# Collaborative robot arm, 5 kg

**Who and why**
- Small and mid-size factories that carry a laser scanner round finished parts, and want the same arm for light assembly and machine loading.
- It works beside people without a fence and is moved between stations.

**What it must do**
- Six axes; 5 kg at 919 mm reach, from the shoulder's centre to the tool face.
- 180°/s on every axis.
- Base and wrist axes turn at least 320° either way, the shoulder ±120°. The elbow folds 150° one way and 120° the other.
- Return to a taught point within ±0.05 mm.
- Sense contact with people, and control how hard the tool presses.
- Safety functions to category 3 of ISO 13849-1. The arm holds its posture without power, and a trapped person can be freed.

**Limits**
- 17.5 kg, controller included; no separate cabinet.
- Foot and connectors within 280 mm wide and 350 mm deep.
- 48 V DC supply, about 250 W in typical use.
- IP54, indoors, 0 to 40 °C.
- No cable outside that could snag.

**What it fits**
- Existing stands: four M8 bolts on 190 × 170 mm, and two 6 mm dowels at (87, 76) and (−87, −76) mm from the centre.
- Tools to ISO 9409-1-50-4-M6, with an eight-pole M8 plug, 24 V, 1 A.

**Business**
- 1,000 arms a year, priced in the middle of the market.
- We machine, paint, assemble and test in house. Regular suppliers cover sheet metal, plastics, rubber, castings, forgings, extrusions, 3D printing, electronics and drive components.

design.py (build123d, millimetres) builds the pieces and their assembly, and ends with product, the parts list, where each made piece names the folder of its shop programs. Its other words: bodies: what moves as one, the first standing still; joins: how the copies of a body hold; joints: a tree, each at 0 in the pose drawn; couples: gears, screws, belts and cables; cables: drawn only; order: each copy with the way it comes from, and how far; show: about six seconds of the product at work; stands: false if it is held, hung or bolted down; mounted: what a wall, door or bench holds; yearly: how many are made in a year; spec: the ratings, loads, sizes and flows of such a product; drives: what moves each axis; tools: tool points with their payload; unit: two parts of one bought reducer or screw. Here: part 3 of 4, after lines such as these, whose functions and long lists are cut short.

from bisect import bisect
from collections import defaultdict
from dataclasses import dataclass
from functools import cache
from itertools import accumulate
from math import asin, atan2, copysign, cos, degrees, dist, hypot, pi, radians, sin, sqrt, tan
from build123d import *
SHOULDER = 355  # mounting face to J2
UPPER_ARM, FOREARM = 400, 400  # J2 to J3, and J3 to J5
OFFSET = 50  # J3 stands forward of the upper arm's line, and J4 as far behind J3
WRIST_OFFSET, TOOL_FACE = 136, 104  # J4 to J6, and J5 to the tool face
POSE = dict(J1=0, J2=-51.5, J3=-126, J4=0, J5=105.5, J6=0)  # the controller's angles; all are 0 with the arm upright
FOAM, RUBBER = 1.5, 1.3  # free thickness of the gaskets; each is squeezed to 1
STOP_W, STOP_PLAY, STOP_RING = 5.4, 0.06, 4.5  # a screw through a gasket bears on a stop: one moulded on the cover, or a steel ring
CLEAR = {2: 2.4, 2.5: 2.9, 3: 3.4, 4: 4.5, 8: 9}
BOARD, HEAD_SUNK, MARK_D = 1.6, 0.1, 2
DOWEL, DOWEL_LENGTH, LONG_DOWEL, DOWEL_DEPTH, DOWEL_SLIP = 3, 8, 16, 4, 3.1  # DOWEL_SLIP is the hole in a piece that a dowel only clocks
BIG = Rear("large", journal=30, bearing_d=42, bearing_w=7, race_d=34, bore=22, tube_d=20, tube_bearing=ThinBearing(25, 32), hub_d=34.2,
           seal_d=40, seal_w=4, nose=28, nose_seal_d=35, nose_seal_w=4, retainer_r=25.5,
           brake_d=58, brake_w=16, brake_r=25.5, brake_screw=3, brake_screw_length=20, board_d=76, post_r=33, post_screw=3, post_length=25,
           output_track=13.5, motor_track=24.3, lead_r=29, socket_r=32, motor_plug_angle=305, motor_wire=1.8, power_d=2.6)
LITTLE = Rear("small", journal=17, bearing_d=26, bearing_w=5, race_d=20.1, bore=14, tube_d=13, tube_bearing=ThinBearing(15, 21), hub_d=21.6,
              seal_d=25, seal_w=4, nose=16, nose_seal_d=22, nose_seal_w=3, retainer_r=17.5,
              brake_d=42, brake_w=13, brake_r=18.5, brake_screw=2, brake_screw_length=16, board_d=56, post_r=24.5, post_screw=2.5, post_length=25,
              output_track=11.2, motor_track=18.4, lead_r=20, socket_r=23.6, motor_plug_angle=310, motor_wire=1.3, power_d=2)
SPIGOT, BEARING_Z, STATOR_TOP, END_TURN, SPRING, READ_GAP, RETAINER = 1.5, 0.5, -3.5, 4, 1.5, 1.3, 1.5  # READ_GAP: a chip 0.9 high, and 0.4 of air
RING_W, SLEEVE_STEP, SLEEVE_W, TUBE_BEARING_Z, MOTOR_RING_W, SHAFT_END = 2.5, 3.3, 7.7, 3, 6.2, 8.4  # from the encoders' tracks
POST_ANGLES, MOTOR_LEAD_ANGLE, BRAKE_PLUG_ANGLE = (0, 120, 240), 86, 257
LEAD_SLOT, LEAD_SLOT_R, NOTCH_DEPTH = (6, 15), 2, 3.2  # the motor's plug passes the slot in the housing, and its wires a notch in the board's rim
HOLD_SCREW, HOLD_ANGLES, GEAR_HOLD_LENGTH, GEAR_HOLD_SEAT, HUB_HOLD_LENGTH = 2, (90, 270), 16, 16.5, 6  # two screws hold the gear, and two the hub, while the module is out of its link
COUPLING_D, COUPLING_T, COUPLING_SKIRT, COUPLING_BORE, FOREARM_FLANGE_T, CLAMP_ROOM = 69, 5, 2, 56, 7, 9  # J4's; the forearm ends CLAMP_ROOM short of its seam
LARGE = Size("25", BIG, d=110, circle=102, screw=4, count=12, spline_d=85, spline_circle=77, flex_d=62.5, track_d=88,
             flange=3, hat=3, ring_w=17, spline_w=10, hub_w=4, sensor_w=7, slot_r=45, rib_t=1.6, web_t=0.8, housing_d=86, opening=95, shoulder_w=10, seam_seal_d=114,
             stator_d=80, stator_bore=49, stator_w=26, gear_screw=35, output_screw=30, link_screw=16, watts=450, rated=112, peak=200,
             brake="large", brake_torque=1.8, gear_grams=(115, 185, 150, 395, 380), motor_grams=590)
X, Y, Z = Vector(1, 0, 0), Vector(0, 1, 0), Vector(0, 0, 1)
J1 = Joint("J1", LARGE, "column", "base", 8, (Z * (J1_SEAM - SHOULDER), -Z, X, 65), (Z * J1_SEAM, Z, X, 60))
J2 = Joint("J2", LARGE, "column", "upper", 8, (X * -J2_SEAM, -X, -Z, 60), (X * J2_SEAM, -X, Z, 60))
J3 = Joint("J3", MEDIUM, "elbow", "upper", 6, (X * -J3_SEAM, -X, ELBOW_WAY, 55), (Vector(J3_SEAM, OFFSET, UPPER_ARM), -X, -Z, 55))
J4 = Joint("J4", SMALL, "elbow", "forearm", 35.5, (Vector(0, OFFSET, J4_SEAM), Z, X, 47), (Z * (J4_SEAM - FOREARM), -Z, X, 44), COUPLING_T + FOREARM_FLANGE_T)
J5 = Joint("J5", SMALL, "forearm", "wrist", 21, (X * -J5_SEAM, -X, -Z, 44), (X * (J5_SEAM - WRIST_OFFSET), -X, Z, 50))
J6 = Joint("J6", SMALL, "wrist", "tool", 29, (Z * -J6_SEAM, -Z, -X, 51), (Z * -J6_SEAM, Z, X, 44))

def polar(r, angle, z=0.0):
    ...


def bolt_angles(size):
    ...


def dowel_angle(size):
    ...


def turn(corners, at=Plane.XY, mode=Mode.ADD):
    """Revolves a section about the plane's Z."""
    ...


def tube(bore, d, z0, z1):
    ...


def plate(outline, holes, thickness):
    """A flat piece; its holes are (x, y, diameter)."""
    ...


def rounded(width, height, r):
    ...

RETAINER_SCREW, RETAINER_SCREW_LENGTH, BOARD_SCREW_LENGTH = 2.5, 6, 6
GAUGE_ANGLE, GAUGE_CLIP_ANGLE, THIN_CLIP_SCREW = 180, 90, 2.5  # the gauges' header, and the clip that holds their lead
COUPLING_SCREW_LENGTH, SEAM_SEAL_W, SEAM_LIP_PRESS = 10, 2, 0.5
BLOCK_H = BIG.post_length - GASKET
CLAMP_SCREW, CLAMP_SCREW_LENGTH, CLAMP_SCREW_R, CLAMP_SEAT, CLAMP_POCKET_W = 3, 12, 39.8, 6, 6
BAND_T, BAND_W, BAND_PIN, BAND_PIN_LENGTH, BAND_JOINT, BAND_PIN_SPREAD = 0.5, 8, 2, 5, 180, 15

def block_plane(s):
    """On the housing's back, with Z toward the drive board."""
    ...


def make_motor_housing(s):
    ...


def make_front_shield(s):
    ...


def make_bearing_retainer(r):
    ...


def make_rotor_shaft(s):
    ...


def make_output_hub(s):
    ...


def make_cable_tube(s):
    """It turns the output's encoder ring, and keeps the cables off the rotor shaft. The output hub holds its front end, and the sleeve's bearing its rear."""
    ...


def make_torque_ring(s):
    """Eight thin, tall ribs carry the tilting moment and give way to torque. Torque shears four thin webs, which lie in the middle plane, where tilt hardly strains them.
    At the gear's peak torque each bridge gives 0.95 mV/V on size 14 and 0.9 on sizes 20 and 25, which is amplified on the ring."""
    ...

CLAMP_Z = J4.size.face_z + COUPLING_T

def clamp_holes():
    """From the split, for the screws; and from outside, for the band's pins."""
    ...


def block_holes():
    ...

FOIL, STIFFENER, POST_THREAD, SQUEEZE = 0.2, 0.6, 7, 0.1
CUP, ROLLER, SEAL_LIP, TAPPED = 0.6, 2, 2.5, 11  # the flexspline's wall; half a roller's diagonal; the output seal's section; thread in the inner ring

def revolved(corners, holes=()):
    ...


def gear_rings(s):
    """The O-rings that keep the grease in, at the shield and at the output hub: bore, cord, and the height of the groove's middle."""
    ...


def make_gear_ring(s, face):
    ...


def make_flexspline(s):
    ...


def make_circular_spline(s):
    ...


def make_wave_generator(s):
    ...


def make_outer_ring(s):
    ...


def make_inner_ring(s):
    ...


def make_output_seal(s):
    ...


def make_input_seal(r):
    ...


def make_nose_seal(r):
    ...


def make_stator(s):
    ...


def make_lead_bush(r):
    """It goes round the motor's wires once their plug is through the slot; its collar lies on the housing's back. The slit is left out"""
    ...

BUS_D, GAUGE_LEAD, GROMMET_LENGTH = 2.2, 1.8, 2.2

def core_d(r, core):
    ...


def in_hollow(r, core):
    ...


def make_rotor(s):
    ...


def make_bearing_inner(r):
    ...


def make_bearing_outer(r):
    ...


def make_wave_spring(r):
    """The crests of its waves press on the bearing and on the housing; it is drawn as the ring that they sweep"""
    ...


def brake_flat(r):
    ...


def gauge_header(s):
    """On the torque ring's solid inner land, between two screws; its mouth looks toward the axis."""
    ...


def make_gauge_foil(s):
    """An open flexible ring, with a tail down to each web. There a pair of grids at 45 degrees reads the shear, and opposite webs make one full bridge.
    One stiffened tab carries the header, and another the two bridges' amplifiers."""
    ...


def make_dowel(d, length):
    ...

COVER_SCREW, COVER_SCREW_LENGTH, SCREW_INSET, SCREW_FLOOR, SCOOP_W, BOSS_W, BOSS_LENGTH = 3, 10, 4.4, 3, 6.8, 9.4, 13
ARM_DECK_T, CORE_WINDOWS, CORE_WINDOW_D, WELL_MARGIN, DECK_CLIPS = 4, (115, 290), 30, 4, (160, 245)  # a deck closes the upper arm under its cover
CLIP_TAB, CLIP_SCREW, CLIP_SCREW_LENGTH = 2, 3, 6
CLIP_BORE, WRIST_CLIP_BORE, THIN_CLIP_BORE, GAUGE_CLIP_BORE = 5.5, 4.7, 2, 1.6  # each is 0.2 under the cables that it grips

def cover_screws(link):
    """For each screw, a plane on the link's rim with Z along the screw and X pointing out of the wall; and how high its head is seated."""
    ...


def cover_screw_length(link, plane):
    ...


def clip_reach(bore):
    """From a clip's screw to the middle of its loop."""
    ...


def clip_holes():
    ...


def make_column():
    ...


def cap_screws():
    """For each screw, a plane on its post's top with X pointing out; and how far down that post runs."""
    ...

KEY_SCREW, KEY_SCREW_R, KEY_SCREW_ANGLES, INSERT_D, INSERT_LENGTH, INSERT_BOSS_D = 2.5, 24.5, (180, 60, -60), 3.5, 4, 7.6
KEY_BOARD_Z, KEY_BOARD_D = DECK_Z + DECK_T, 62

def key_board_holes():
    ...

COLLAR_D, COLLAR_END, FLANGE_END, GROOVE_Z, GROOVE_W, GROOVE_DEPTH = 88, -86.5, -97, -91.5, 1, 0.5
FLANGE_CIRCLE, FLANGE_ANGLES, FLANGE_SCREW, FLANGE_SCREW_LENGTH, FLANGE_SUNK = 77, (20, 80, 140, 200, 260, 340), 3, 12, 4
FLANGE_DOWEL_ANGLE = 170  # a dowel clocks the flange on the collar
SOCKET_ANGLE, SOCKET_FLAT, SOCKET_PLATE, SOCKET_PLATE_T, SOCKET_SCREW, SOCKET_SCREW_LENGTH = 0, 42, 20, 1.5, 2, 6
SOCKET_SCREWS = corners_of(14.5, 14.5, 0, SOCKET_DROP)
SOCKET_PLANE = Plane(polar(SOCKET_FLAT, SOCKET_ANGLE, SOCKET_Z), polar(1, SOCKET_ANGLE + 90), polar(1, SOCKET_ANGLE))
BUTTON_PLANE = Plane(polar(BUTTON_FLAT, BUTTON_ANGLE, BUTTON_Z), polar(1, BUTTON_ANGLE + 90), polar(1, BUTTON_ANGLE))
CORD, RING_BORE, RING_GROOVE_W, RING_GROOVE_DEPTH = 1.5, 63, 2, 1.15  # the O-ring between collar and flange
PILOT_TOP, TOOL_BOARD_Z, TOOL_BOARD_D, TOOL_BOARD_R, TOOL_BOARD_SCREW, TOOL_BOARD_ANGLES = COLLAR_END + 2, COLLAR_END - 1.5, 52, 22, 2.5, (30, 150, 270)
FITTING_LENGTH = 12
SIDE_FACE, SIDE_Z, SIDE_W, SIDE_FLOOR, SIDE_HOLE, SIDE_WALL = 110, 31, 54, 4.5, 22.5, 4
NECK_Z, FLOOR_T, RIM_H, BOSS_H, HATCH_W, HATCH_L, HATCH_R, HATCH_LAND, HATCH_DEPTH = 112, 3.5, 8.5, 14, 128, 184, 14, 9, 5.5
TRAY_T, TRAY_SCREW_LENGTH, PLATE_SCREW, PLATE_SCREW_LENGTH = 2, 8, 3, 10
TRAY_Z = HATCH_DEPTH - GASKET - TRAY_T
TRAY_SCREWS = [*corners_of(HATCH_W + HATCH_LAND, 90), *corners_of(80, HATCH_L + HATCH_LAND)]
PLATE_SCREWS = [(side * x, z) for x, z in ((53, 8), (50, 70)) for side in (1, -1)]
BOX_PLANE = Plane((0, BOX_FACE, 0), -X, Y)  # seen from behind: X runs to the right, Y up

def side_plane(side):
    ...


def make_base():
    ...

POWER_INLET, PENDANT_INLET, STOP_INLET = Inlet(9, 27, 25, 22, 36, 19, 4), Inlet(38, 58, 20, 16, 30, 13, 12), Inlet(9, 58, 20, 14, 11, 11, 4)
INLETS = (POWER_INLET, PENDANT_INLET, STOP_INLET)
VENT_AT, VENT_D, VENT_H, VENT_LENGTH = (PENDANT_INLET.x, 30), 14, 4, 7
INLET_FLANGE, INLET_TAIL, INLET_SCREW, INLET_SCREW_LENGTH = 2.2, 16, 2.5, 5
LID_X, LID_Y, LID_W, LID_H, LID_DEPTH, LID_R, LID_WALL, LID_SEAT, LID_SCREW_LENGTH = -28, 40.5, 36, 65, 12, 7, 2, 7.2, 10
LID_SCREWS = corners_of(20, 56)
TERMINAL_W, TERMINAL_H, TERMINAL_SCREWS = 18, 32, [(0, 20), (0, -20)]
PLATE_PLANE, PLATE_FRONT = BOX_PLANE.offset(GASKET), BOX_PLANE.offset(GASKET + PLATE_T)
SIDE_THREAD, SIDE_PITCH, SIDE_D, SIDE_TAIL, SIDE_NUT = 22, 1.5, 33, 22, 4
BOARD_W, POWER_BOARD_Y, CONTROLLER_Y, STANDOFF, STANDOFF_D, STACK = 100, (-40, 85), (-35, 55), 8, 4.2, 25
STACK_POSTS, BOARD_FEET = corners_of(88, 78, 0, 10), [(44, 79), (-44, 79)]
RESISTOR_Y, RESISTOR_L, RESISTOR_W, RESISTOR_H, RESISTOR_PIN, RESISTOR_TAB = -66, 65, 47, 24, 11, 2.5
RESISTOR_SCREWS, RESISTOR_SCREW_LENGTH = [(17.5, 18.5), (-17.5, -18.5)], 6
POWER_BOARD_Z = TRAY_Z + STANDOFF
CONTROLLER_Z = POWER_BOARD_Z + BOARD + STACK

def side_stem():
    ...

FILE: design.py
@cache
def make_network_socket():
    with BuildPart() as socket:
        turn([*side_stem(), (SIDE_D / 2, 3), (SIDE_D / 2 - 0.6, 3), (SIDE_D / 2 - 0.6, 3.6), (SIDE_D / 2, 3.6), (SIDE_D / 2, 8, 0.8), (SIDE_D / 2 - 3, 8), (SIDE_D / 2 - 3, 7), (0, 7)])
        with Locations((0, SIDE_D / 2 + 1, 4.5)):
            Cylinder(2.5, 12, rotation=(0, 90, 0))
        with Locations((0, -SIDE_D / 2, 6.5)):
            Box(6, 5, 2)
    return socket.part


@cache
def make_side_nut():
    with BuildSketch() as outline:
        RegularPolygon(SIDE_THREAD / 2 + 2.5, 6, major_radius=False)
    return plate(outline.sketch, [(0, 0, SIDE_THREAD)], SIDE_NUT)


def tray_outline():
    return rounded(HATCH_W + 2 * HATCH_LAND - 1, HATCH_L + 2 * HATCH_LAND - 1, HATCH_R + HATCH_LAND - 0.5)


def tray_fixings(d=CLEAR[PLATE_SCREW]):
    return [(x, y, d) for x, y in TRAY_SCREWS]


@cache
def make_tray():
    return plate(tray_outline(), tray_fixings() + [(x, y, STANDOFF_D) for x, y in STACK_POSTS + BOARD_FEET + [(x, y + RESISTOR_Y) for x, y in RESISTOR_SCREWS]], TRAY_T)


@cache
def make_tray_gasket():
    with BuildSketch() as outline:
        add(tray_outline())
        RectangleRounded(HATCH_W, HATCH_L, HATCH_R, mode=Mode.SUBTRACT)
    return plate(outline.sketch, tray_fixings(STOP_RING - SQUEEZE), FOAM)


@cache
def make_standoff():
    return revolved(tube(3, STANDOFF_D, 0, STANDOFF))


@cache
def make_clinch_nut():
    return revolved([(1.5, -0.9), (STANDOFF_D / 2, -0.9), (STANDOFF_D / 2, 0), (3.15, 0), (3.15, 1.5), (1.5, 1.5)])


@cache
def make_brake_resistor():
    with BuildPart() as resistor:
        add(plate(rounded(RESISTOR_L, RESISTOR_W, 2), [(x, y, CLEAR[3]) for x, y in RESISTOR_SCREWS], RESISTOR_TAB))
        with BuildSketch(Plane.YZ):
            with Locations((0, (RESISTOR_H + 0.5) / 2)):
                RectangleRounded(26, RESISTOR_H - 0.5, 3)
        extrude(amount=RESISTOR_L / 2, both=True)
        with Locations((0, 0, RESISTOR_H / 2)):
            Cylinder(1.5, RESISTOR_L + 2 * RESISTOR_PIN, rotation=(0, 90, 0))
    return resistor.part


def stacked_board(span, spots, headers):
    return plate(rounded(BOARD_W, span[1] - span[0], 3).moved(Pos(0, sum(span) / 2)), [(x, y, 3.2) for x, y in spots] + pin_holes(headers), BOARD)


@cache
def make_power_board():
    return stacked_board(POWER_BOARD_Y, STACK_POSTS + BOARD_FEET, POWER_HEADERS)


@cache
def make_controller_board():
    return stacked_board(CONTROLLER_Y, STACK_POSTS, CONTROLLER_HEADERS)


def clip_loop(bore):
    return Vector(0, -clip_reach(bore), bore / 2 + 1.5)


@cache
def make_cable_clip(bore):
    """The loop lies along X; the tab lies on Z = 0, with its screw at the origin."""
    loop, tab = clip_loop(bore), clip_reach(bore) - bore / 2 + 3.3
    with BuildPart() as clip:
        add(plate(rounded(6, tab, 0.5).moved(Pos(0, 3 - tab / 2)), [(0, 0, CLEAR[CLIP_SCREW if bore == CLIP_BORE else THIN_CLIP_SCREW])], CLIP_TAB))
        with Locations(loop):
            Cylinder(bore / 2 + 1, 6, rotation=(0, 90, 0))
            Cylinder(bore / 2, 6, rotation=(0, 90, 0), mode=Mode.SUBTRACT)
    return clip.part


# ---------------------------------------------------------------- keyed plugs on the boards
@dataclass(frozen=True)
class Plug:
    """A board header with its plug in it; the two come apart, and the header has pins"""
    name: str
    sold_as: str
    poles: int
    pitch: float
    length: float
    width: float
    height: float
    grams: float


def signal_plug(name, poles, side_entry=False):
    return Plug(name, f"JST GH {'side-entry ' * side_entry}header and plug, {poles} poles, 1 A", poles, 1.25, 3.3 + 1.25 * poles, *((7.2, 4.3) if side_entry else (4.2, 7.3)), 0.1 + 0.05 * poles)


POWER_PLUG = Plug("Power plug", "XT30 header and plug, 2 poles, 15 A, 30 A peak", 2, 5, 10.2, 5.2, 15, 2)
ARM_PLUG = Plug("Arm plug", "XT30 female header and male plug, 2 poles, 15 A, 30 A peak", 2, 5, 10.2, 5.2, 15, 2)
MOTOR_PLUG = Plug("Motor plug", "MR30 header and plug, 3 poles, 15 A, 30 A peak", 3, 3.5, 13.3, 5.2, 15, 3)
PAIR_PLUG, QUAD_PLUG, FIVE_PLUG = signal_plug("Two-pole plug", 2), signal_plug("Four-pole plug", 4), signal_plug("Five-pole plug", 5)
SIX_PLUG, WIDE_PLUG, PENDANT_PLUG = signal_plug("Six-pole plug", 6), signal_plug("Eight-pole plug", 8), signal_plug("Eleven-pole plug", 11)
LINK_PLUG, TERMINAL_PLUG = signal_plug("Fifteen-pole plug", 15), signal_plug("Fourteen-pole plug", 14)
FLAT_PLUG, TOOL_PLUG = signal_plug("Side-entry plug", 8, True), signal_plug("Five-pole side-entry plug", 5, True)
GAUGE_PLUG, GUIDE_PLUG = signal_plug("Four-pole side-entry plug", 4, True), signal_plug("Two-pole side-entry plug", 2, True)
THROUGH_PLUGS, SIDE_PLUGS = (POWER_PLUG, ARM_PLUG, MOTOR_PLUG), (FLAT_PLUG, TOOL_PLUG, GAUGE_PLUG, GUIDE_PLUG)
PLUGS = (*THROUGH_PLUGS, PAIR_PLUG, QUAD_PLUG, FIVE_PLUG, SIX_PLUG, WIDE_PLUG, PENDANT_PLUG, LINK_PLUG, TERMINAL_PLUG, *SIDE_PLUGS)
PIN_HOLE = 1.8  # the power and motor headers are soldered through the board


@cache
def make_plug(p):
    with BuildPart() as plug:
        Box(p.length, p.width, 0.6 * p.height, align=(Align.CENTER, Align.CENTER, Align.MIN))
        chamfer(plug.edges().filter_by(Axis.Z).group_by(Axis.Y)[-1], 0.8)
        Box(p.length - 1.6, p.width - 0.8, p.height, align=(Align.CENTER, Align.CENTER, Align.MIN))
        with Locations((0, 0.5 - p.width / 2, 0.75 * p.height)):
            Box(2, 1, 0.4 * p.height)
    return plug.part


@dataclass(frozen=True)
class Header:
    """Where a plug stands on a board; its poles lie in a row along the angle."""
    plug: Plug
    x: float
    y: float
    angle: float = 0
    under: bool = False

    place = property(lambda h: Pos(h.x, h.y, 0 if h.under else BOARD) * Rot(0, 0, h.angle) * Rot(180 * h.under, 0, 0))


def pin_holes(headers):
    return [(*tuple((h.place * Pos(h.plug.pitch * (k - (h.plug.poles - 1) / 2))).position)[:2], PIN_HOLE)
            for h in headers.values() if h.plug in THROUGH_PLUGS for k in range(h.plug.poles)]


def on_circle(plug, r, angle, turned=90):
    return Header(plug, *(round(v, 2) for v in tuple(polar(r, angle))[:2]), angle + turned)

def drive_headers(r):
    """All stand on the side that faces away from the motor, outside the encoder rings.
    Those named hollow take the cables that come through the joint; those named link, the cables that stay in the link."""
    places = dict(power_hollow=(POWER_PLUG, 184), bus_hollow=(WIDE_PLUG, 149), gauge=(QUAD_PLUG, 214), power_link=(POWER_PLUG, 64), bus_link=(WIDE_PLUG, 29),
                  motor=(MOTOR_PLUG, r.motor_plug_angle)) | (dict(keys=(FIVE_PLUG, 95)) if r is LITTLE else {})
    return {name: on_circle(plug, r.socket_r, angle) for name, (plug, angle) in places.items()} | dict(brake=on_circle(PAIR_PLUG, r.socket_r - 1, BRAKE_PLUG_ANGLE))


# In the base and in the flange no plug fits another's header, but for the two ends of one lead.
POWER_HEADERS = dict(inlet=Header(POWER_PLUG, -26, 72), arm=Header(ARM_PLUG, -8, 72), stop=Header(QUAD_PLUG, 8, 72), controller=Header(LINK_PLUG, 27, 72),
                     resistor=Header(MOTOR_PLUG, 0, -36), cutout=Header(PAIR_PLUG, 20, -36))
CONTROLLER_HEADERS = dict(power=Header(LINK_PLUG, 27, 47), terminals=Header(TERMINAL_PLUG, 2, 47), pendant=Header(PENDANT_PLUG, -22, 47), bus=Header(WIDE_PLUG, -32, 34),
                          button=Header(FIVE_PLUG, -42, 0, 90), network=Header(SIX_PLUG, 42, 0, 90))
TOOL_HEADERS = dict(arm=Header(TOOL_PLUG, -10, clip_reach(THIN_CLIP_BORE) - TOOL_BOARD_R, 90), socket=on_circle(FLAT_PLUG, 16.5, 118, 180), button=on_circle(GUIDE_PLUG, 21, 62, 180))
KEY_HEADERS = dict(drive=Header(FIVE_PLUG, 0, 0, 0, True))


# ---------------------------------------------------------------- where everything goes, and in which order
COLUMN_FRAME = Pos(0, 0, SHOULDER) * Rot(0, 0, POSE["J1"])
UPPER_FRAME = COLUMN_FRAME * Rot(POSE["J2"], 0, 0)
ELBOW_FRAME = UPPER_FRAME * Pos(0, -OFFSET, UPPER_ARM) * Rot(-POSE["J3"], 0, 0)
FOREARM_FRAME = ELBOW_FRAME * Pos(0, OFFSET, FOREARM) * Rot(0, 0, POSE["J4"])
WRIST_FRAME = FOREARM_FRAME * Pos(WRIST_OFFSET, 0, 0) * Rot(180 + POSE["J5"], 0, 0)
FRAMES = dict(base=Location(), column=COLUMN_FRAME, upper=UPPER_FRAME * Rot(0, 0, 180), elbow=ELBOW_FRAME, forearm=FOREARM_FRAME * Rot(0, 0, 180),
              wrist=WRIST_FRAME, tool=WRIST_FRAME * Rot(0, 0, -POSE["J6"]))
OVER = Rot(180, 0, 0)
SCREW_NAMES = {"ISO4762": "Cap screw", "ISO7380": "Button screw", "ISO10642": "Countersunk screw"}
PLACES, BODIES, SCREWS, JOINS, COPY = defaultdict(list), defaultdict(list), {}, [], {}


def xyz(vector):
    return [round(v, 4) + 0 for v in vector]


def point(frame, *at):
    return (frame * Pos(*at)).position


def way(frame, direction=Z):
    return point(frame, direction) - frame.position


def put(name, body, *places):
    """Places copies of a piece on a body, and gives their names."""
    first = len(PLACES[name])
    PLACES[name] += places
    copies = [f"{name}-{first + k + 1}" for k in range(len(places))]
    BODIES[body] += copies
    return copies


def join(copies, other, how):
    JOINS.extend([copy, other[0], how] for copy in copies)
    return copies


def step(copies, direction=None, travel=100):
    return [{"put": copies, "from": xyz(direction), "travel": travel} if direction else {"put": copies}]


def group(name, steps, direction, travel):
    return [{"group": name, "steps": steps}, *step([f"@{name}"], direction, travel)]


def screws(standard, d, length, body, frame, seats, direction=Z, room=15):
    """The step that drives screws whose heads bear at these points of a frame."""
    name = f"{SCREW_NAMES[standard]} M{d}x{length}"
    SCREWS[name] = standard, d, length
    return step(put(name, body, *(frame * Plane(seat, z_dir=direction).location for seat in seats)), way(frame, direction), length + room)


def motor_frame(j):
    return FRAMES[j.housed_in] * j.motor.plane.location


def output_frame(j):
    return FRAMES[j.drives] * j.sensor.plane.location * OVER * Pos(0, 0, -j.size.face_z - j.coupling)


def board_frame(j):
    return motor_frame(j) * Pos(0, 0, j.size.board_z) * OVER


def on_bolts(s, d, z):
    return [polar(d / 2, a, z) for a in bolt_angles(s)]


def fitted_board(name, body, frame, headers, direction, travel):
    """A board with its plugs soldered on, put in as one."""
    board = put(name, body, frame)
    plugs = [step(join(put(h.plug.name, body, frame * h.place), board, "solder"), way(frame * h.place), 20) for h in headers.values()]
    return group(board[0], sum(plugs, step(board)), direction, travel)


def bearing(r, body, rotor, frame, shaft):
    inner = join(put(f"Bearing inner ring {r.name}", rotor, frame), shaft, "press")
    return inner + put(f"Bearing outer ring {r.name}", body, frame)


def dowel(length, body, frame, pressed_in, direction):
    return step(join(put(f"Dowel {DOWEL}x{length}", body, frame), pressed_in, "press"), direction, 20)


def gear_ring(s, face, body, frame):
    bore, cord, z = gear_rings(s)[face]
    return step(put(f"O-ring {bore:g}x{cord:g}", body, frame * Pos(0, 0, z)), way(frame), 40)


def clip(body, frame, bore):
    return step(put(f"Cable clip {bore:g}", body, frame), way(frame), 15)


def heat_block(j):
    at = motor_frame(j) * block_plane(j.size).location
    block = put("Heat block", j.housed_in, at)
    return (step(block, way(at), 30) + screws("ISO4762", HOLD_SCREW, GEAR_HOLD_LENGTH, j.housed_in, at, [hole.mouth - Z * hole.sunk for hole in block_holes()], room=20)
            + step(join(put("Heat pad", j.housed_in, at * Pos(0, 0, BLOCK_H)), block, "glue"), way(at), 10))


def post_clip(j):
    """Where the cables that come through J4 and J5 are held, on a post on the next drive board."""
    return board_frame(j) * Pos(j.size.rear.post_r, 0, BOARD + j.size.rear.post_length)


def gauge_clip(j):
    return output_frame(j) * Pos(polar(j.size.spline_circle / 2, GAUGE_CLIP_ANGLE, j.size.face_z))


def rotor_group(j, shaft, shield):
    """Each bearing is pressed on by its inner ring, with the shaft's other end on the anvil. The shield then slides over the front one, and its seal goes in last, over the shaft's cone."""
    s, r, link, rotor, at = j.size, j.size.rear, j.housed_in, f"{j.name} rotor", motor_frame(j)
    up, lifted, magnets = way(at), lambda z: at * Pos(0, 0, z), join(put(f"Rotor {s.name}", rotor, at), shaft, "glue")
    COPY[j.name]["motor"] += magnets
    return (step(shaft) + step(bearing(r, link, rotor, lifted(BEARING_Z), shaft), up, 60) + step(shield, up, 60)
            + step(put(f"Bearing retainer {r.name}", link, lifted(BEARING_Z - RETAINER)), -up, 80)
            + screws("ISO7380", RETAINER_SCREW, RETAINER_SCREW_LENGTH, link, at, [polar(r.retainer_r, a, BEARING_Z - RETAINER) for a in POST_ANGLES], -Z)
            + step(magnets, -up, 80) + step(bearing(r, link, rotor, lifted(s.spring_z + SPRING), shaft), -up, 40)
            + step(join(put(f"Shaft seal {r.name}", link, lifted(BEARING_Z + r.bearing_w + 1.5)), shield, "press"), up, 40))


def encoder_cartridge(j, brake_hub, pipe):
    """The output's encoder ring sits beside a bearing of its own, so it runs true to the rotor and the drive board however the output tilts. The bond on the tube takes up the lengths."""
    r, at, back = j.size.rear, output_frame(j) * Pos(0, 0, j.size.track_z), -way(motor_frame(j))
    sleeve, seat = join(put(f"Encoder sleeve {r.name}", j.drives, at), pipe, "glue"), at * Pos(0, 0, TUBE_BEARING_Z)
    rings = join(put(f"Tube bearing inner ring {r.name}", j.drives, seat), sleeve, "glue") + join(put(f"Tube bearing outer ring {r.name}", f"{j.name} rotor", seat), brake_hub, "glue")
    return group(f"{j.name} cartridge", step(sleeve) + step(rings, back, 15) + step(join(put(f"Output encoder ring {r.name}", j.drives, at), sleeve, "glue"), back, 10), back, 20)


def module(j):
    """A joint module is built, wired and run on the bench, with the harness's tails in its plugs and its grommet.
    The brake hub is pressed on while the shaft's nose can still stand on the anvil, and the wave generator with the brake hub on it; no press goes through a bearing's balls.
    Then the module is slid into its link, which its dowel lets it enter in one way only, and screwed through the gear's flange."""
    s, r, link, rotor, at, out = j.size, j.size.rear, j.housed_in, f"{j.name} rotor", motor_frame(j), output_frame(j)
    up, lifted = way(at), lambda z: at * Pos(0, 0, z)
    housing, shaft = put(f"Motor housing {s.name}", link, at), put(f"Rotor shaft {s.name}", rotor, at)
    shield, stator = join(put(f"Front shield {s.name}", link, at), housing, "press"), join(put(f"Stator {s.name}", link, at), housing, "glue")
    flexspline, outer = put(f"Flexspline {s.name}", link, at), put(f"Crossed roller outer ring {s.name}", link, at)
    spline, inner = put(f"Circular spline {s.name}", j.drives, out), put(f"Crossed roller inner ring {s.name}", j.drives, out)
    wave, hub = join(put(f"Wave generator {s.name}", rotor, at), shaft, "press"), put(f"Output hub {s.name}", j.drives, out)
    pipe, brake_hub = join(put(f"Cable tube {s.name}", j.drives, out), hub, "glue"), join(put(f"Brake hub {r.name}", rotor, lifted(s.track_z)), shaft, "press")
    COPY[j.name] = dict(motor=[*stator], gear=wave + (flexspline if j in (J1, J3) else spline))
    posts = [polar(r.post_r, a, s.back_z) for a in POST_ANGLES]
    bush = join(put(f"Lead bush {r.name}", link, at * Rot(0, 0, MOTOR_LEAD_ANGLE) * Pos(r.lead_r, 0, s.back_z)), housing, "press")
    steps = (step(housing) + dowel(LONG_DOWEL, link, at * Pos(s.circle / 2, 0, 0.5 - DOWEL_DEPTH), housing, up) + step(stator, up, 60) + step(bush, -up, 20)
             + step(put(f"Wave spring {r.name}", link, lifted(s.spring_z)), up, 60) + group(f"{j.name} shaft", rotor_group(j, shaft, shield), up, 100)
             + step(put(f"Brake body {s.brake}", link, lifted(s.back_z)) + put(f"Brake disc {s.brake}", rotor, lifted(s.back_z)), -up, 40) + step(brake_hub, -up, 20)
             + screws("ISO4762", r.brake_screw, r.brake_screw_length, link, at, [polar(r.brake_r, a, s.brake_z) for a in POST_ANGLES], -Z)
             + gear_ring(s, 0, link, at) + step(flexspline + outer + spline + inner + wave, up, 60)
             + screws("ISO4762", HOLD_SCREW, GEAR_HOLD_LENGTH, link, at, [polar(s.circle / 2, a, GEAR_HOLD_SEAT) for a in HOLD_ANGLES], room=25)
             + step(join(put(f"Output seal {s.name}", link, lifted(s.ring_top - SEAL_LIP)), outer, "press"), up, 30) + gear_ring(s, 1, j.drives, out)
             + group(f"{j.name} hub", step(hub) + dowel(DOWEL_LENGTH, j.drives, out * Pos(s.spline_circle / 2, 0, s.hub_z - 2), hub, up)
                     + step(join(put(f"Nose seal {r.name}", j.drives, out * Pos(0, 0, s.hub_foot)), hub, "press"), -up, 10) + step(pipe, -up, 20), up, 130)
             + screws("ISO10642", HOLD_SCREW, HUB_HOLD_LENGTH, j.drives, out, [polar(s.spline_circle / 2, a, s.sensor_z - HEAD_SUNK) for a in HOLD_ANGLES])
             + step(join(put(f"Motor encoder ring {r.name}", rotor, lifted(s.track_z)), brake_hub, "glue"), -up, 20)
             + encoder_cartridge(j, brake_hub, pipe) + (heat_block(j) if r is BIG else [])
             + step(put(f"Post M{r.post_screw}x{r.post_length}", link, *(at * Pos(p) * Rot(0, 0, a) * OVER for p, a in zip(posts, POST_ANGLES))), -up, 35)
             + fitted_board(f"Drive board {r.name}", link, board_frame(j), drive_headers(r), -up, 30))
    steps += (step(join(put(f"Board grommet {r.name}", link, board_frame(j) * Pos(0, 0, BOARD)), [f"Drive board {r.name}-{len(PLACES[f'Drive board {r.name}'])}"], "press"), -up, 10)
              + step(join(put(f"Hub bush {r.name}", j.drives, out * Pos(0, 0, s.face_z)), hub, "press"), up, 10))
    tops, holds_cables = [p - Z * (r.post_length + BOARD) for p in posts], j in (J5, J6)
    steps += screws("ISO4762", r.post_screw, BOARD_SCREW_LENGTH, link, at, tops[holds_cables:], -Z)
    if holds_cables:
        steps += step(put(f"Post M{r.post_screw}x{r.post_length}", link, at * Pos(tops[0]) * OVER), -up, 20)
    seam = put(f"Seam seal {s.name}", link, lifted(j.motor.depth))
    return (group(f"{j.name} module", steps, up, 170) + screws("ISO4762", s.screw, s.gear_screw, link, at, on_bolts(s, s.circle, s.ring_top))
            + step(join(seam, COPY[link], "glue"), up, 50)
            + (clip(link, post_clip(j), WRIST_CLIP_BORE) + screws("ISO4762", r.post_screw, BOARD_SCREW_LENGTH, link, post_clip(j), [Z * CLIP_TAB]) if holds_cables else []))


def torque_ring(j):
    """The ring gets its gauges, their header, the clip for their lead and its dowel, and is screwed to the link that it drives; J4's is screwed to the coupling."""
    s, out = j.size, output_frame(j)
    up, ring, face = way(out), put(f"Torque ring {s.name}", j.drives, out), out * Pos(0, 0, s.face_z)
    length, proud = (LONG_DOWEL, COUPLING_T + DOWEL_DEPTH - 0.5) if j.coupling else (DOWEL_LENGTH, DOWEL_DEPTH - 0.5)
    foil = join(put(f"Gauge foil {s.name}", j.drives, face), ring, "glue")
    steps = (step(ring) + step(foil, up, 10) + step(join(put(GAUGE_PLUG.name, j.drives, face * gauge_header(s)), foil, "solder"), up, 10)
             + clip(j.drives, gauge_clip(j), GAUGE_CLIP_BORE) + screws("ISO7380", THIN_CLIP_SCREW, CLIP_SCREW_LENGTH, j.drives, gauge_clip(j), [Z * CLIP_TAB])
             + dowel(length, j.drives, face * Pos(polar(s.circle / 2, dowel_angle(s), proud - length)), ring, up))
    fixing = screws("ISO4762", s.screw, COUPLING_SCREW_LENGTH if j.coupling else s.link_screw, j.drives, out, on_bolts(s, s.circle, s.sensor_z), -Z)
    if j.coupling:
        return group(f"{j.name} sensor", steps + step(put("Coupling", j.drives, out), up, 20) + fixing, up, 20)
    return group(f"{j.name} sensor", steps, -up, 60) + fixing


def output_screws(j):
    """J5's come down into the wrist's barrel before they go home."""
    steps = screws("ISO4762", j.size.screw, j.size.output_screw, j.drives, output_frame(j), on_bolts(j.size, j.size.spline_circle, j.size.face_z), room=90 if j is J1 else 20)
    return [{"put": steps[0]["put"], "path": [xyz(way(output_frame(j)) * 55), xyz(way(FRAMES["wrist"]) * 90)]}] if j is J5 else steps


def casting(name, link):
    COPY[link] = put(name, link, FRAMES[link])
    return step(COPY[link])


def cover(name, link):
    """The gasket has an adhesive back, and sticks on the link's rim."""
    at, seats = FRAMES[link], defaultdict(list)
    for plane, seat in cover_screws(link):
        seats[cover_screw_length(link, plane)].append(plane.origin + X * seat)
    return (step(join(put(f"{name} gasket", link, at), COPY[link], "glue"), way(at, X), 80) + step(put(f"{name} cover", link, at), way(at, X), 80)
            + [item for length, spots in seats.items() for item in screws("ISO4762", COVER_SCREW, length, link, at, spots, X)])


DECK_CLIP_FRAMES = [FRAMES["upper"] * Plane(hole.mouth, -Z, X).location for hole in clip_holes()]


def cable_clips():
    return [item for at in DECK_CLIP_FRAMES for item in clip("upper", at, CLIP_BORE) + screws("ISO4762", CLIP_SCREW, CLIP_SCREW_LENGTH, "upper", at, [Z * CLIP_TAB])]


def forearm_flange():
    s, out = J4.size, output_frame(J4)
    flange, foot = put("Forearm flange", "forearm", out), CLAMP_Z + FOREARM_FLANGE_T + DOWEL_DEPTH - 0.5 - DOWEL_LENGTH
    return (group("forearm flange", step(flange) + dowel(DOWEL_LENGTH, "forearm", out * Pos(polar(s.circle / 2, 180 + dowel_angle(s), foot)), flange, way(out)), -way(out), 20)
            + screws("ISO10642", s.screw, s.link_screw, "forearm", out, on_bolts(s, s.circle, CLAMP_Z + HEAD_SUNK), -Z))


def clamp_and_band():
    port = FRAMES["forearm"] * J4.sensor.plane.location
    frames = [port * Pos(0, 0, FOREARM_FLANGE_T) * Rot(0, 0, BAND_JOINT + side * 90) for side in (-1, 1)]
    halves, holes = [put("Clamp half", "forearm", at) for at in frames], clamp_holes()[1]
    pins = put(f"Dowel {BAND_PIN}x{BAND_PIN_LENGTH}", "forearm", *(frames[0] * Plane(hole.mouth - hole.way * (BAND_T - 0.1), z_dir=hole.way).location for hole in holes))
    pinned = [item for pin, hole in zip(pins, holes) for item in step(join([pin], halves[0], "press"), way(frames[0], -hole.way), 15)]
    for rim in ("Coupling-1", "Forearm flange-1"):
        join(halves[0] + halves[1], [rim], "clamp")
    steps = group("pinned half", step(halves[0]) + pinned, way(frames[0], Y), 50) + step(halves[1], way(frames[1], Y), 50)
    for at in frames:
        steps += screws("ISO4762", CLAMP_SCREW, CLAMP_SCREW_LENGTH, "forearm", at, [Vector(CLAMP_SCREW_R, CLAMP_SEAT, 0)], Y)
    # The strip is self-adhesive, and is peeled off to reach the screws; its adhesive is left out
    strip = put("Band", "forearm", port * Pos(0, 0, FOREARM_FLANGE_T - BAND_W / 2))
    return steps + [{"put": join(join(strip, halves[0], "glue"), halves[1], "glue"), "in_place": "wound"}]


TOOL_BOARD_FRAME, KEY_BOARD_FRAME = FRAMES["tool"] * Pos(0, 0, TOOL_BOARD_Z), FRAMES["wrist"] * Pos(0, 0, KEY_BOARD_Z)
TOOL_CLIP_FRAME = TOOL_BOARD_FRAME * Rot(0, 0, TOOL_BOARD_ANGLES[2]) * Pos(TOOL_BOARD_R, 0, BOARD) * Rot(0, 0, -90)


def tool_end():
    """The three leads have loops, so that they are plugged with the flange held 40 mm off the collar."""
    at, up, button, socket = FRAMES["tool"], way(FRAMES["tool"]), FRAMES["tool"] * BUTTON_PLANE.location, FRAMES["tool"] * SOCKET_PLANE.location
    fittings = (step(put("Guide button", "tool", button), way(button), 20) + step(put("Tool socket", "tool", socket), way(socket), 20)
                + screws("ISO10642", SOCKET_SCREW, SOCKET_SCREW_LENGTH, "tool", socket, [Vector(x, y, SOCKET_PLATE_T - HEAD_SUNK) for x, y in SOCKET_SCREWS]))
    face = put("Tool flange", "tool", at)
    flange = (step(face) + dowel(DOWEL_LENGTH, "tool", at * Pos(polar(FLANGE_CIRCLE / 2, FLANGE_DOWEL_ANGLE, COLLAR_END - DOWEL_DEPTH - 0.5)), face, up)
              + fitted_board("Tool board", "tool", TOOL_BOARD_FRAME, TOOL_HEADERS, up, 20)
              + screws("ISO7380", TOOL_BOARD_SCREW, BOARD_SCREW_LENGTH, "tool", TOOL_BOARD_FRAME, [polar(TOOL_BOARD_R, a, BOARD) for a in TOOL_BOARD_ANGLES[:2]])
              + clip("tool", TOOL_CLIP_FRAME, THIN_CLIP_BORE) + screws("ISO7380", TOOL_BOARD_SCREW, BOARD_SCREW_LENGTH + CLIP_TAB, "tool", TOOL_CLIP_FRAME, [Z * CLIP_TAB]))
    return (group("collar", casting("Collar", "tool") + torque_ring(J6) + fittings, -up, 40) + output_screws(J6)
            + step(put("Flange seal", "tool", at * Pos(0, 0, COLLAR_END + RING_GROOVE_DEPTH / 2)), -up, 20) + group("flange", flange, -up, 40)
            + screws("ISO4762", FLANGE_SCREW, FLANGE_SCREW_LENGTH, "tool", at, [polar(FLANGE_CIRCLE / 2, a, FLANGE_END + FLANGE_SUNK) for a in FLANGE_ANGLES], -Z))


def wrist_top():
    """The cap is screwed to the casting, and touches nothing of J6. The key lead is drawn up through its deck, and plugged with the key board held 30 mm over it."""
    at, up = FRAMES["wrist"], way(FRAMES["wrist"])
    cap, panel = put("Wrist cap", "wrist", at), put("Key panel", "wrist", at)
    inserts = join(put("Insert", "wrist", *(KEY_BOARD_FRAME * Pos(x, y) for x, y, _ in key_board_holes())), cap, "press")
    # The panel sticks by a ring of sealing tape, and is peeled off to reach the cap's screws; the tape is left out
    return (step(join(put("Wrist gasket", "wrist", at), COPY["wrist"], "glue"), up, 120) + group("cap", step(cap) + step(inserts, up, 15), up, 120)
            + screws("ISO4762", COVER_SCREW, COVER_SCREW_LENGTH, "wrist", at, [plane.origin + Z * SCREW_FLOOR for plane, _ in cap_screws()], room=50)
            + fitted_board("Key board", "wrist", KEY_BOARD_FRAME, KEY_HEADERS, up, 30)
            + screws("ISO4762", KEY_SCREW, BOARD_SCREW_LENGTH, "wrist", KEY_BOARD_FRAME, [Vector(x, y, BOARD) for x, y, _ in key_board_holes()])
            + step(join(put("Light ring", "wrist", at), cap, "glue"), up, 20)
            + step(put("Key mat", "wrist", at), up, 20) + step(join(panel, cap, "glue"), up, 20))


POWER_BOARD_FRAME, CONTROLLER_FRAME, RESISTOR_FRAME = Pos(0, 0, POWER_BOARD_Z), Pos(0, 0, CONTROLLER_Z), Pos(0, RESISTOR_Y, TRAY_Z + TRAY_T)
FRONT_FRAME = PLATE_FRONT.location
LID_FRAME = FRONT_FRAME * Pos(LID_X, LID_Y)
BASE_CLIP_FRAME = CONTROLLER_FRAME * Pos(*STACK_POSTS[2], BOARD + STACK) * Rot(0, 0, -90)


def stopped_gasket(name, at, holes, travel):
    """A foam gasket with a steel ring captive in each screw hole."""
    gasket = put(name, "base", at)
    rings = join(put("Gasket stop", "base", *(at * Pos(x, y) for x, y in holes)), gasket, "press")
    return group(gasket[0], step(gasket) + step(rings, -way(at), 5), way(at), travel)


def base_fittings():
    """The tray goes in last. Every lead to it has a loop, and is plugged with the tray held 90 mm under the hatch, where its boards lie open all round."""
    spots, steps = lambda points, z: [Vector(x, y, z) for x, y in points], []
    for side, names in ((-1, ("Power button body", "Power button face")), (1, ("Network socket",))):
        at = side_plane(side).location
        steps += step([put(name, "base", at)[0] for name in names], way(at), 35)
        steps.append({"put": put("Panel nut", "base", at * Pos(0, 0, -SIDE_WALL - SIDE_NUT)), "path": [xyz(way(at) * -60), [0, 0, -70]]})
    front, sockets = step(put("Connector plate", "base", PLATE_PLANE.location)), {}
    for name, inlet in zip(("Power inlet", "Pendant socket", "Stop socket"), INLETS):
        sockets[inlet] = put(name, "base", FRONT_FRAME * Pos(inlet.x, inlet.y))
        front += step(sockets[inlet], Y, 25) + screws("ISO4762", INLET_SCREW, INLET_SCREW_LENGTH, "base", FRONT_FRAME, spots(inlet.screws, INLET_FLANGE))
    front += (step(join(put("Dust cap", "base", FRONT_FRAME * Pos(STOP_INLET.x, STOP_INLET.y)), sockets[STOP_INLET], "press"), Y, 20) + step(put("Vent", "base", FRONT_FRAME * Pos(*VENT_AT)), Y, 15)
              + step(put("Terminal block", "base", LID_FRAME), Y, 25) + screws("ISO4762", INLET_SCREW, INLET_SCREW_LENGTH, "base", LID_FRAME, spots(TERMINAL_SCREWS, INLET_FLANGE))
              + step(join(put("Lid gasket", "base", LID_FRAME), ["Connector plate-1"], "glue"), Y, 20) + step(put("Terminal lid", "base", LID_FRAME), Y, 20) + screws("ISO4762", INLET_SCREW, LID_SCREW_LENGTH, "base", LID_FRAME, spots(LID_SCREWS, LID_SEAT)))
    steps += (stopped_gasket("Plate gasket", BOX_PLANE.location, PLATE_SCREWS, 10) + group("connectors", front, Y, 30)
              + screws("ISO4762", PLATE_SCREW, PLATE_SCREW_LENGTH, "base", FRONT_FRAME, spots(PLATE_SCREWS, 0)))
    tray = put("Tray", "base", Pos(0, 0, TRAY_Z))
    # Standoffs and nuts are clinched: the sheet flows into their grooves
    steps += group("tray", step(tray) + step(join(put("Standoff", "base", *(Pos(p) for p in spots(STACK_POSTS + BOARD_FEET, TRAY_Z))), tray, "press"), -Z, 15)
                   + step(join(put("Clinch nut", "base", *(RESISTOR_FRAME * Pos(p) * OVER for p in spots(RESISTOR_SCREWS, -TRAY_T))), tray, "press"), -Z, 10)
                   + step(put("Brake resistor", "base", RESISTOR_FRAME), Z, 20) + screws("ISO4762", 3, RESISTOR_SCREW_LENGTH, "base", RESISTOR_FRAME, spots(RESISTOR_SCREWS, RESISTOR_TAB))
                   + fitted_board("Power board", "base", POWER_BOARD_FRAME, POWER_HEADERS, Z, 30) + screws("ISO4762", 3, 6, "base", POWER_BOARD_FRAME, spots(BOARD_FEET, BOARD))
                   + step(put(f"Post M3x{STACK}", "base", *(POWER_BOARD_FRAME * Pos(p) for p in spots(STACK_POSTS, BOARD))), Z, 30)
                   + fitted_board("Controller board", "base", CONTROLLER_FRAME, CONTROLLER_HEADERS, Z, 20) + screws("ISO4762", 3, 6, "base", CONTROLLER_FRAME, spots(STACK_POSTS[:2] + STACK_POSTS[3:], BOARD))
                   + step(put(f"Post M3x{STACK}", "base", CONTROLLER_FRAME * Pos(*STACK_POSTS[2], BOARD)), Z, 20)
                   + clip("base", BASE_CLIP_FRAME, CLIP_BORE) + screws("ISO4762", CLIP_SCREW, CLIP_SCREW_LENGTH, "base", BASE_CLIP_FRAME, [Z * CLIP_TAB])
                   + stopped_gasket("Tray gasket", Pos(0, 0, TRAY_Z + TRAY_T), TRAY_SCREWS, 80), -Z, 90)
    return steps + screws("ISO7380", PLATE_SCREW, TRAY_SCREW_LENGTH, "base", Location(), spots(TRAY_SCREWS, TRAY_Z), -Z)


def outward(j):
    """The way from which the outer link of a joint comes."""
    return way(motor_frame(j)) * (-1 if j in (J1, J3) else 1)


ORDER = (casting("Base", "base") + torque_ring(J1)
         + group("column", casting("Column", "column") + module(J1) + module(J2), outward(J1), 60) + output_screws(J1)
         + group("upper arm", casting("Upper arm", "upper") + torque_ring(J2) + torque_ring(J3) + cable_clips(), outward(J2), 60) + output_screws(J2)
         + group("elbow", casting("Elbow", "elbow") + module(J3) + module(J4) + torque_ring(J4) + output_screws(J4), outward(J3), 60) + output_screws(J3)
         + group("forearm", casting("Forearm", "forearm") + forearm_flange() + module(J5), outward(J4), 30) + clamp_and_band()
         + group("wrist", casting("Wrist", "wrist") + torque_ring(J5), outward(J5), 40) + output_screws(J5) + module(J6) + tool_end() + wrist_top()
         + cover("Shoulder", "column") + cover("Upper arm", "upper") + cover("Elbow", "elbow") + cover("Forearm", "forearm") + base_fittings())


# ---------------------------------------------------------------- cables
BEND, BRAKE_LEAD, BUTTON_LEAD = 3.6, 0.8, 1  # bend radius in diameters; diameters
IN_CLIP = dict(plus=215, minus=325, gauge=52, bus=125)  # the angle at which each lies against a clip's bore
CORES = dict(plus="red plastic", minus="black plastic", bus="green plastic", gauge="white plastic")


def cable(d, finish, corners):
    """A cable that runs from corner to corner, each a body and a point, and bends round them."""
    ways = [(b - a).normalized() for (_, a), (_, b) in zip(corners, corners[1:])]
    through = [(*corners[0], ways[0])]
    for (body, corner), u, v in zip(corners[1:], ways, ways[1:]):
        run = max(BEND * d * tan(radians(u.get_angle(v)) / 2), 0.5)
        through += [(body, corner - u * run, u), (body, corner + v * run, v)]
    through.append((*corners[-1], ways[-1]))
    return {"d": d, "finish": finish, "through": [[body, xyz(at), xyz(along)] for body, at, along in through]}


def on(body, frame, *points):
    return [(body, point(frame, p)) for p in points]


def from_plug(body, frame, header, rise, core="bus"):
    """A cable's end in a plug, and its first corner; the two power wires leave side by side."""
    x = dict(plus=-0.5, minus=0.5).get(core, 0) * header.plug.pitch * (header.plug.poles - 1)
    return on(body, frame * header.place, (x, 0, header.plug.height), (x, 0, header.plug.height + rise))


def into_side(body, frame, plug, run):
    """A cable's last corner, and its end in a side-entry plug."""
    return on(body, frame, *((0, -plug.width / 2 - t, plug.height / 2) for t in (run, 0)))


def beside(line, aside):
    """The corners of a cable that runs along a line of points, so far aside of it."""
    corners = [line[0] + aside]
    for a, b, c in zip(line, line[1:], line[2:]):
        u, v = (b - a).normalized(), (c - b).normalized()
        aside -= u * aside.dot(u + v) / u.dot(u + v)
        corners.append(b + aside)
        aside -= v * aside.dot(v)
    return corners


def round_collar(r, z, *angles):
    return on("tool", FRAMES["tool"], *(polar(r, a, z) for a in angles))


def drive_end(j, side, core, d, rise=None):
    name = "gauge" if core == "gauge" else f"{'bus' if core == 'bus' else 'power'}_{side}"
    return from_plug(j.housed_in, board_frame(j), drive_headers(j.size.rear)[name], rise or BEND * d * (1.4 if side == "link" else 1) + 0.5, core)


def through_hollow(j, core, d, beyond_ring):
    """From the drive board, over and down the cable tube, to a corner in the driven link."""
    # Each cable has 5 mm of slack in the tube; it is drawn straight
    (x, y), at, corners = in_hollow(j.size.rear, core), board_frame(j), drive_end(j, "hollow", core, d)
    height = (corners[1][1] - at.position).dot(way(at))
    return corners + on(j.housed_in, at, (x, y, height)) + on(j.drives, at, (x, y, j.size.board_z - j.size.face_z - beyond_ring))


BASE_LOOP_Z = point(BASE_CLIP_FRAME, clip_loop(CLIP_BORE)).Z
# Each bundle's way from its joint to the next link's clip: how far it runs on past the torque ring; its corners in that link;
# the clip, and how far before it the last corner lies; and how the bundle is turned in that clip, and which way round.
BUNDLES = dict(J1=(J1.sensor.plane.origin.Z - BASE_LOOP_Z, [(45, 5, BASE_LOOP_Z), (40, -59, BASE_LOOP_Z)], BASE_CLIP_FRAME, 30, 0, 1),
               J2=(21, [], DECK_CLIP_FRAMES[0], 40, 60, 1), J3=(18, [], DECK_CLIP_FRAMES[1], -40, 120, -1),
               J4=(40, [(22, 0, -85)], post_clip(J5), 16, 240, 1), J5=(18.5, [], post_clip(J6), 12, 30, 1))


def twisting(j, core, past):
    """From a drive board, through its joint, to so far past the next link's clip. The four cables twist together from the board's grommet to that clip:
    over 350 mm at J1, 280 at J2, J3 and J4, and 170 at J5 and J6."""
    r, (beyond_ring, corners, frame, before, turned, hand), ring = j.size.rear, BUNDLES[j.name], output_frame(j) * Pos(0, 0, j.size.face_z)
    d, bore = core_d(r, core), CLIP_BORE if r is BIG else WRIST_CLIP_BORE
    line = [ring.position, point(ring, Z * beyond_ring), *(point(FRAMES[j.drives], p) for p in corners), *(point(frame, clip_loop(bore) + X * run) for run in (before, -copysign(past, before)))]
    out = beside(line[:3], way(board_frame(j), Vector(in_hollow(r, core))))[1]
    held = beside(line[:0:-1], way(frame, Y.rotate(Axis.X, turned + hand * IN_CLIP[core])) * (bore - d) / 2)
    return through_hollow(j, core, d, 0)[:-1] + [(j.drives, p) for p in (out, *held[::-1])]

def harness(core):
    """One core of the power pair or the bus, in its sections from the base outward; only the bus goes on to the tool.
    Nothing in it has a jacket: the pair is fine-stranded PTFE wire, 1.5 mm2 to J3 and 1 mm2 beyond, and the bus is loose PTFE cores 0.75 across."""
    big, little, k = core_d(BIG, core), core_d(LITTLE, core), dict(plus=-1, minus=1, bus=0)[core]
    across, from_base = 1.5 * k - 20 * abs(k) + 20 * (core == "bus"), twisting(J1, core, 35 + 25 * abs(k))[::-1]
    board, header = (CONTROLLER_FRAME, CONTROLLER_HEADERS["bus"]) if core == "bus" else (POWER_BOARD_FRAME, POWER_HEADERS["arm"])
    source = from_plug("base", board, header, from_base[0][1].Z - board.position.Z - BOARD - header.plug.height, core)
    under_clip = LITTLE.post_length + clip_loop(WRIST_CLIP_BORE).Z + dict(plus=-2.5, minus=1.5, bus=4)[core] - (POWER_PLUG if k else WIDE_PLUG).height
    sections = [
        (big, source + from_base),
        (big, drive_end(J1, "link", core, big)[:1] + on("column", FRAMES["column"], (26, 0.9 * across, -105), (42 + 1.5 * k, 0.9 * across, -62)) + drive_end(J2, "link", core, big, 11 * abs(k))[::-1]),
        (big, twisting(J2, core, 10) + on("upper", FRAMES["upper"], (116, 0, sum(DECK_CLIPS) / 2)) * (core == "bus") + twisting(J3, core, 10)[::-1]),
        (little, drive_end(J3, "link", core, little) + on("elbow", FRAMES["elbow"], (27 + 2 * k, 38 - 0.6 * across, 58)) + drive_end(J4, "link", core, little)[::-1]),
        *((little, twisting(j, core, dict(plus=14, minus=15, bus=28)[core]) + drive_end(after, "link", core, little, under_clip)[::-1]) for j, after in ((J4, J5), (J5, J6)))]
    if core == "bus":
        runs = (-14, -TOOL_HEADERS["arm"].x - TOOL_PLUG.width / 2)
        sections.append((little, through_hollow(J6, core, little, 8.5) + round_collar(21, -80.5, 95, 35) + round_collar(24, -80.5, -25)
                         + on("tool", TOOL_CLIP_FRAME, *(clip_loop(THIN_CLIP_BORE) + X * run for run in runs))))
    return [cable(d, CORES[core], corners) for d, corners in sections]


# Past the next link's clip each gauge lead is at rest. It runs back by these points, in that link's frame, to the clip on its torque ring.
WAY_BACK = dict(J1=[(-48, -4, 77), (-28, 34, 76), (24, 30, 76), (24, -14, 76)], J2=[(111, -14, 171), (111, -16, 100)], J3=[(114, 15, 234), (112, 24, 300)],
                J4=[(43, 21, -14), (42, 20, -36), (18, 14, -85)], J5=[(-14, -8, 58), (-34, -10, 56), (-35, -14, 28)])


def gauge_lead(j):
    s, ring = j.size, output_frame(j) * Pos(0, 0, j.size.face_z)
    loop, mouth = clip_loop(GAUGE_CLIP_BORE) + polar(s.spline_circle / 2, GAUGE_CLIP_ANGLE), into_side(j.drives, ring * gauge_header(s), GAUGE_PLUG, (s.sensor_bore / 2 - 3) / 2)
    if j is J6:
        corners = through_hollow(j, "gauge", GAUGE_LEAD, 6) + round_collar(17, -77.5, 70, 5)
    else:
        corners = twisting(j, "gauge", 11) + on(j.drives, FRAMES[j.drives], *WAY_BACK[j.name]) + on(j.drives, ring, loop + (10, 0, 13.5))
    return cable(GAUGE_LEAD, CORES["gauge"], corners + on(j.drives, ring, loop + X * 10, loop - X * (s.sensor_bore / 2 + 3.6) / 2) + mouth)


def module_leads(j):
    """The motor's three wires and the brake's pair rise through the board's notch, and loop over into their plugs."""
    s, r, body, headers = j.size, j.size.rear, j.housed_in, drive_headers(j.size.rear)
    at, rim = motor_frame(j) * Rot(0, 0, MOTOR_LEAD_ANGLE), r.board_d / 2 - NOTCH_DEPTH / 2

    def over(header, pole, lane, rise):
        plug, height = board_frame(j) * header.place * Pos(pole * header.plug.pitch, 0, header.plug.height), header.plug.height + rise
        return on(body, at, (rim, lane, s.board_z - BOARD - height)) + on(body, plug, Z * rise, (0, 0, 0))

    wires = [cable(r.motor_wire, "orange plastic", on(body, at, (r.lead_r, lane, STATOR_TOP - s.stator_w), (r.lead_r, lane, s.back_z - 3), (rim, lane, s.back_z - 14))
                   + over(headers["motor"], k, lane, BEND * r.motor_wire + 0.1 + (k + 1) * 0.8 * r.motor_wire)) for k in (-1, 0, 1) for lane in [k * r.wire_pitch]]
    brake = on(body, at, *((x, 2 * r.wire_pitch, s.back_z - 5) for x in (brake_flat(r), rim))) + over(headers["brake"], 0, 2 * r.wire_pitch, BEND * BRAKE_LEAD + 0.5)
    return [*wires, cable(BRAKE_LEAD, "blue plastic", brake), gauge_lead(j)]


def other_leads():
    power, controller = (lambda name, *how: from_plug("base", POWER_BOARD_FRAME, POWER_HEADERS[name], *how)), lambda name, rise: from_plug("base", CONTROLLER_FRAME, CONTROLLER_HEADERS[name], rise)
    tail = lambda x, y, run: on("base", FRONT_FRAME, (x, y, -INLET_TAIL), (x, y, -INLET_TAIL - run))
    loop = lambda *points: on("base", Location(), *points)
    flank = lambda side, y=0: (on("base", side_plane(side).location, (side * y, 0, -SIDE_TAIL), (side * y, 0, -SIDE_TAIL - 13 - y))
                               + loop((side * (75 - y), -48, 31), (side * (72 - y), -48, 56), (side * (70 + y), y, 58 + y / 2)))
    fitting = lambda plane, run: on("tool", FRAMES["tool"] * plane.location, Z * -FITTING_LENGTH, Z * (-FITTING_LENGTH - run))
    tool = lambda name, run: into_side("tool", TOOL_BOARD_FRAME * TOOL_HEADERS[name].place, TOOL_HEADERS[name].plug, run)
    over_resistor = lambda plug, rise: POWER_BOARD_Z + BOARD + plug.height + rise - TRAY_Z - TRAY_T
    leads = [(BIG.power_d, CORES[core], tail(POWER_INLET.x - 2.5 * k, POWER_INLET.y, 28 + 1.5 * k) + loop((-68 + 1.5 * k, 94 - 1.5 * k, 27), (-68 + 1.5 * k, 50, 27), (-68 + 1.5 * k, 50, 50 + 2 * k))
              + power("inlet", 20 + 2 * k, core)[::-1]) for core, k in (("plus", -1), ("minus", 1))]
    leads += [(LITTLE.power_d, CORES[core], on("base", RESISTOR_FRAME, *((k * (RESISTOR_L / 2 + RESISTOR_PIN - 2), 0, z) for z in (RESISTOR_H / 2 + 1.5, over_resistor(MOTOR_PLUG, 8))))
               + power("resistor", 8, core)[::-1]) for core, k in (("plus", -1), ("minus", 1))]
    leads += [(BUTTON_LEAD, "yellow plastic", on("base", RESISTOR_FRAME, (POWER_HEADERS["cutout"].x, 13, over_resistor(PAIR_PLUG, 4))) + power("cutout", 4)[::-1])]
    leads += [(3, "yellow plastic", tail(STOP_INLET.x, STOP_INLET.y, 22) + loop((44, 112, 58), (66, 64, 58), (40, 60, 48)) + power("stop", 22)[::-1]),
              (4.5, "grey plastic", tail(PENDANT_INLET.x, PENDANT_INLET.y, 22) + loop((-72, 75, 58), (-72, 20, 58), (-22, 8, 62)) + controller("pendant", 17)[::-1]),
              (4, "grey plastic", tail(LID_X, LID_Y, 26) + loop((74, 80, 40), (74, 24, 48), (2, 16, 60)) + controller("terminals", 15)[::-1]),
              (3, "grey plastic", power("controller", 38) + controller("power", 11.4)[::-1]),
              *((BUTTON_LEAD, CORES[core], flank(-1, 3 * k) + [(body, at + Y * (k * QUAD_PLUG.pitch)) for body, at in controller("button", 12)[::-1]])
                for core, k in (("gauge", -2), ("minus", -1), ("plus", 1), ("minus", 2))),
              (3.2, "blue plastic", flank(1) + controller("network", 12)[::-1]),
              (2, "grey plastic", from_plug("wrist", board_frame(J6), drive_headers(LITTLE)["keys"], 24) + on("wrist", FRAMES["wrist"], (24, -10, 55), (22, 18, 58), (-10, 22, 64), (-21, -1, 61))
               + from_plug("wrist", KEY_BOARD_FRAME, KEY_HEADERS["drive"], 9)[::-1]),
              (1.8, "grey plastic", fitting(SOCKET_PLANE, 7) + round_collar(26, -77.5, -45, -90, -135) + round_collar(26, -81, -170) + tool("socket", 9)),
              (BUTTON_LEAD, "grey plastic", fitting(BUTTON_PLANE, 4.5) + round_collar(28.5, -80, -75, -110, -145, -180, -215, -245) + tool("button", 5))]
    return [cable(*lead) for lead in leads]


if __name__ == "__main__":
    assembly = Compound(children=[
        *[place * make_base() for place in PLACES["Base"]],  # Base
        *[place * make_torque_ring(LARGE) for place in PLACES["Torque ring 25"]],  # Torque ring 25
        *[place * make_gauge_foil(LARGE) for place in PLACES["Gauge foil 25"]],  # Gauge foil 25
        *[place * make_dowel(DOWEL, DOWEL_LENGTH) for place in PLACES["Dowel 3x8"]],  # Dowel 3x8
        *[place * make_dowel(DOWEL, LONG_DOWEL) for place in PLACES["Dowel 3x16"]],  # Dowel 3x16
        *[place * make_column() for place in PLACES["Column"]],  # Column
        *[place * make_motor_housing(LARGE) for place in PLACES["Motor housing 25"]],  # Motor housing 25
        *[place * make_rotor_shaft(LARGE) for place in PLACES["Rotor shaft 25"]],  # Rotor shaft 25
        *[place * make_front_shield(LARGE) for place in PLACES["Front shield 25"]],  # Front shield 25
        *[place * make_stator(LARGE) for place in PLACES["Stator 25"]],  # Stator 25
        *[place * make_rotor(LARGE) for place in PLACES["Rotor 25"]],  # Rotor 25
        *[place * make_flexspline(LARGE) for place in PLACES["Flexspline 25"]],  # Flexspline 25
        *[place * make_outer_ring(LARGE) for place in PLACES["Crossed roller outer ring 25"]],  # Crossed roller outer ring 25
        *[place * make_circular_spline(LARGE) for place in PLACES["Circular spline 25"]],  # Circular spline 25
        *[place * make_inner_ring(LARGE) for place in PLACES["Crossed roller inner ring 25"]],  # Crossed roller inner ring 25
        *[place * make_wave_generator(LARGE) for place in PLACES["Wave generator 25"]],  # Wave generator 25
        *[place * make_output_hub(LARGE) for place in PLACES["Output hub 25"]],  # Output hub 25
        *[place * make_cable_tube(LARGE) for place in PLACES["Cable tube 25"]],  # Cable tube 25
        *[place * make_nose_seal(BIG) for place in PLACES["Nose seal large"]],  # Nose seal large
        *[place * make_lead_bush(BIG) for place in PLACES["Lead bush large"]],  # Lead bush large
        *[place * make_wave_spring(BIG) for place in PLACES["Wave spring large"]],  # Wave spring large
        *[place * make_bearing_inner(BIG) for place in PLACES["Bearing inner ring large"]],  # Bearing inner ring large
        *[place * make_bearing_outer(BIG) for place in PLACES["Bearing outer ring large"]],  # Bearing outer ring large
        *[place * make_bearing_retainer(BIG) for place in PLACES["Bearing retainer large"]],  # Bearing retainer large
        *[place * make_input_seal(BIG) for place in PLACES["Shaft seal large"]],  # Shaft seal large
        *[place * make_output_seal(LARGE) for place in PLACES["Output seal 25"]],  # Output seal 25
        *[place * make_gear_ring(LARGE, 0) for place in PLACES["O-ring 91x1"]],  # O-ring 91x1
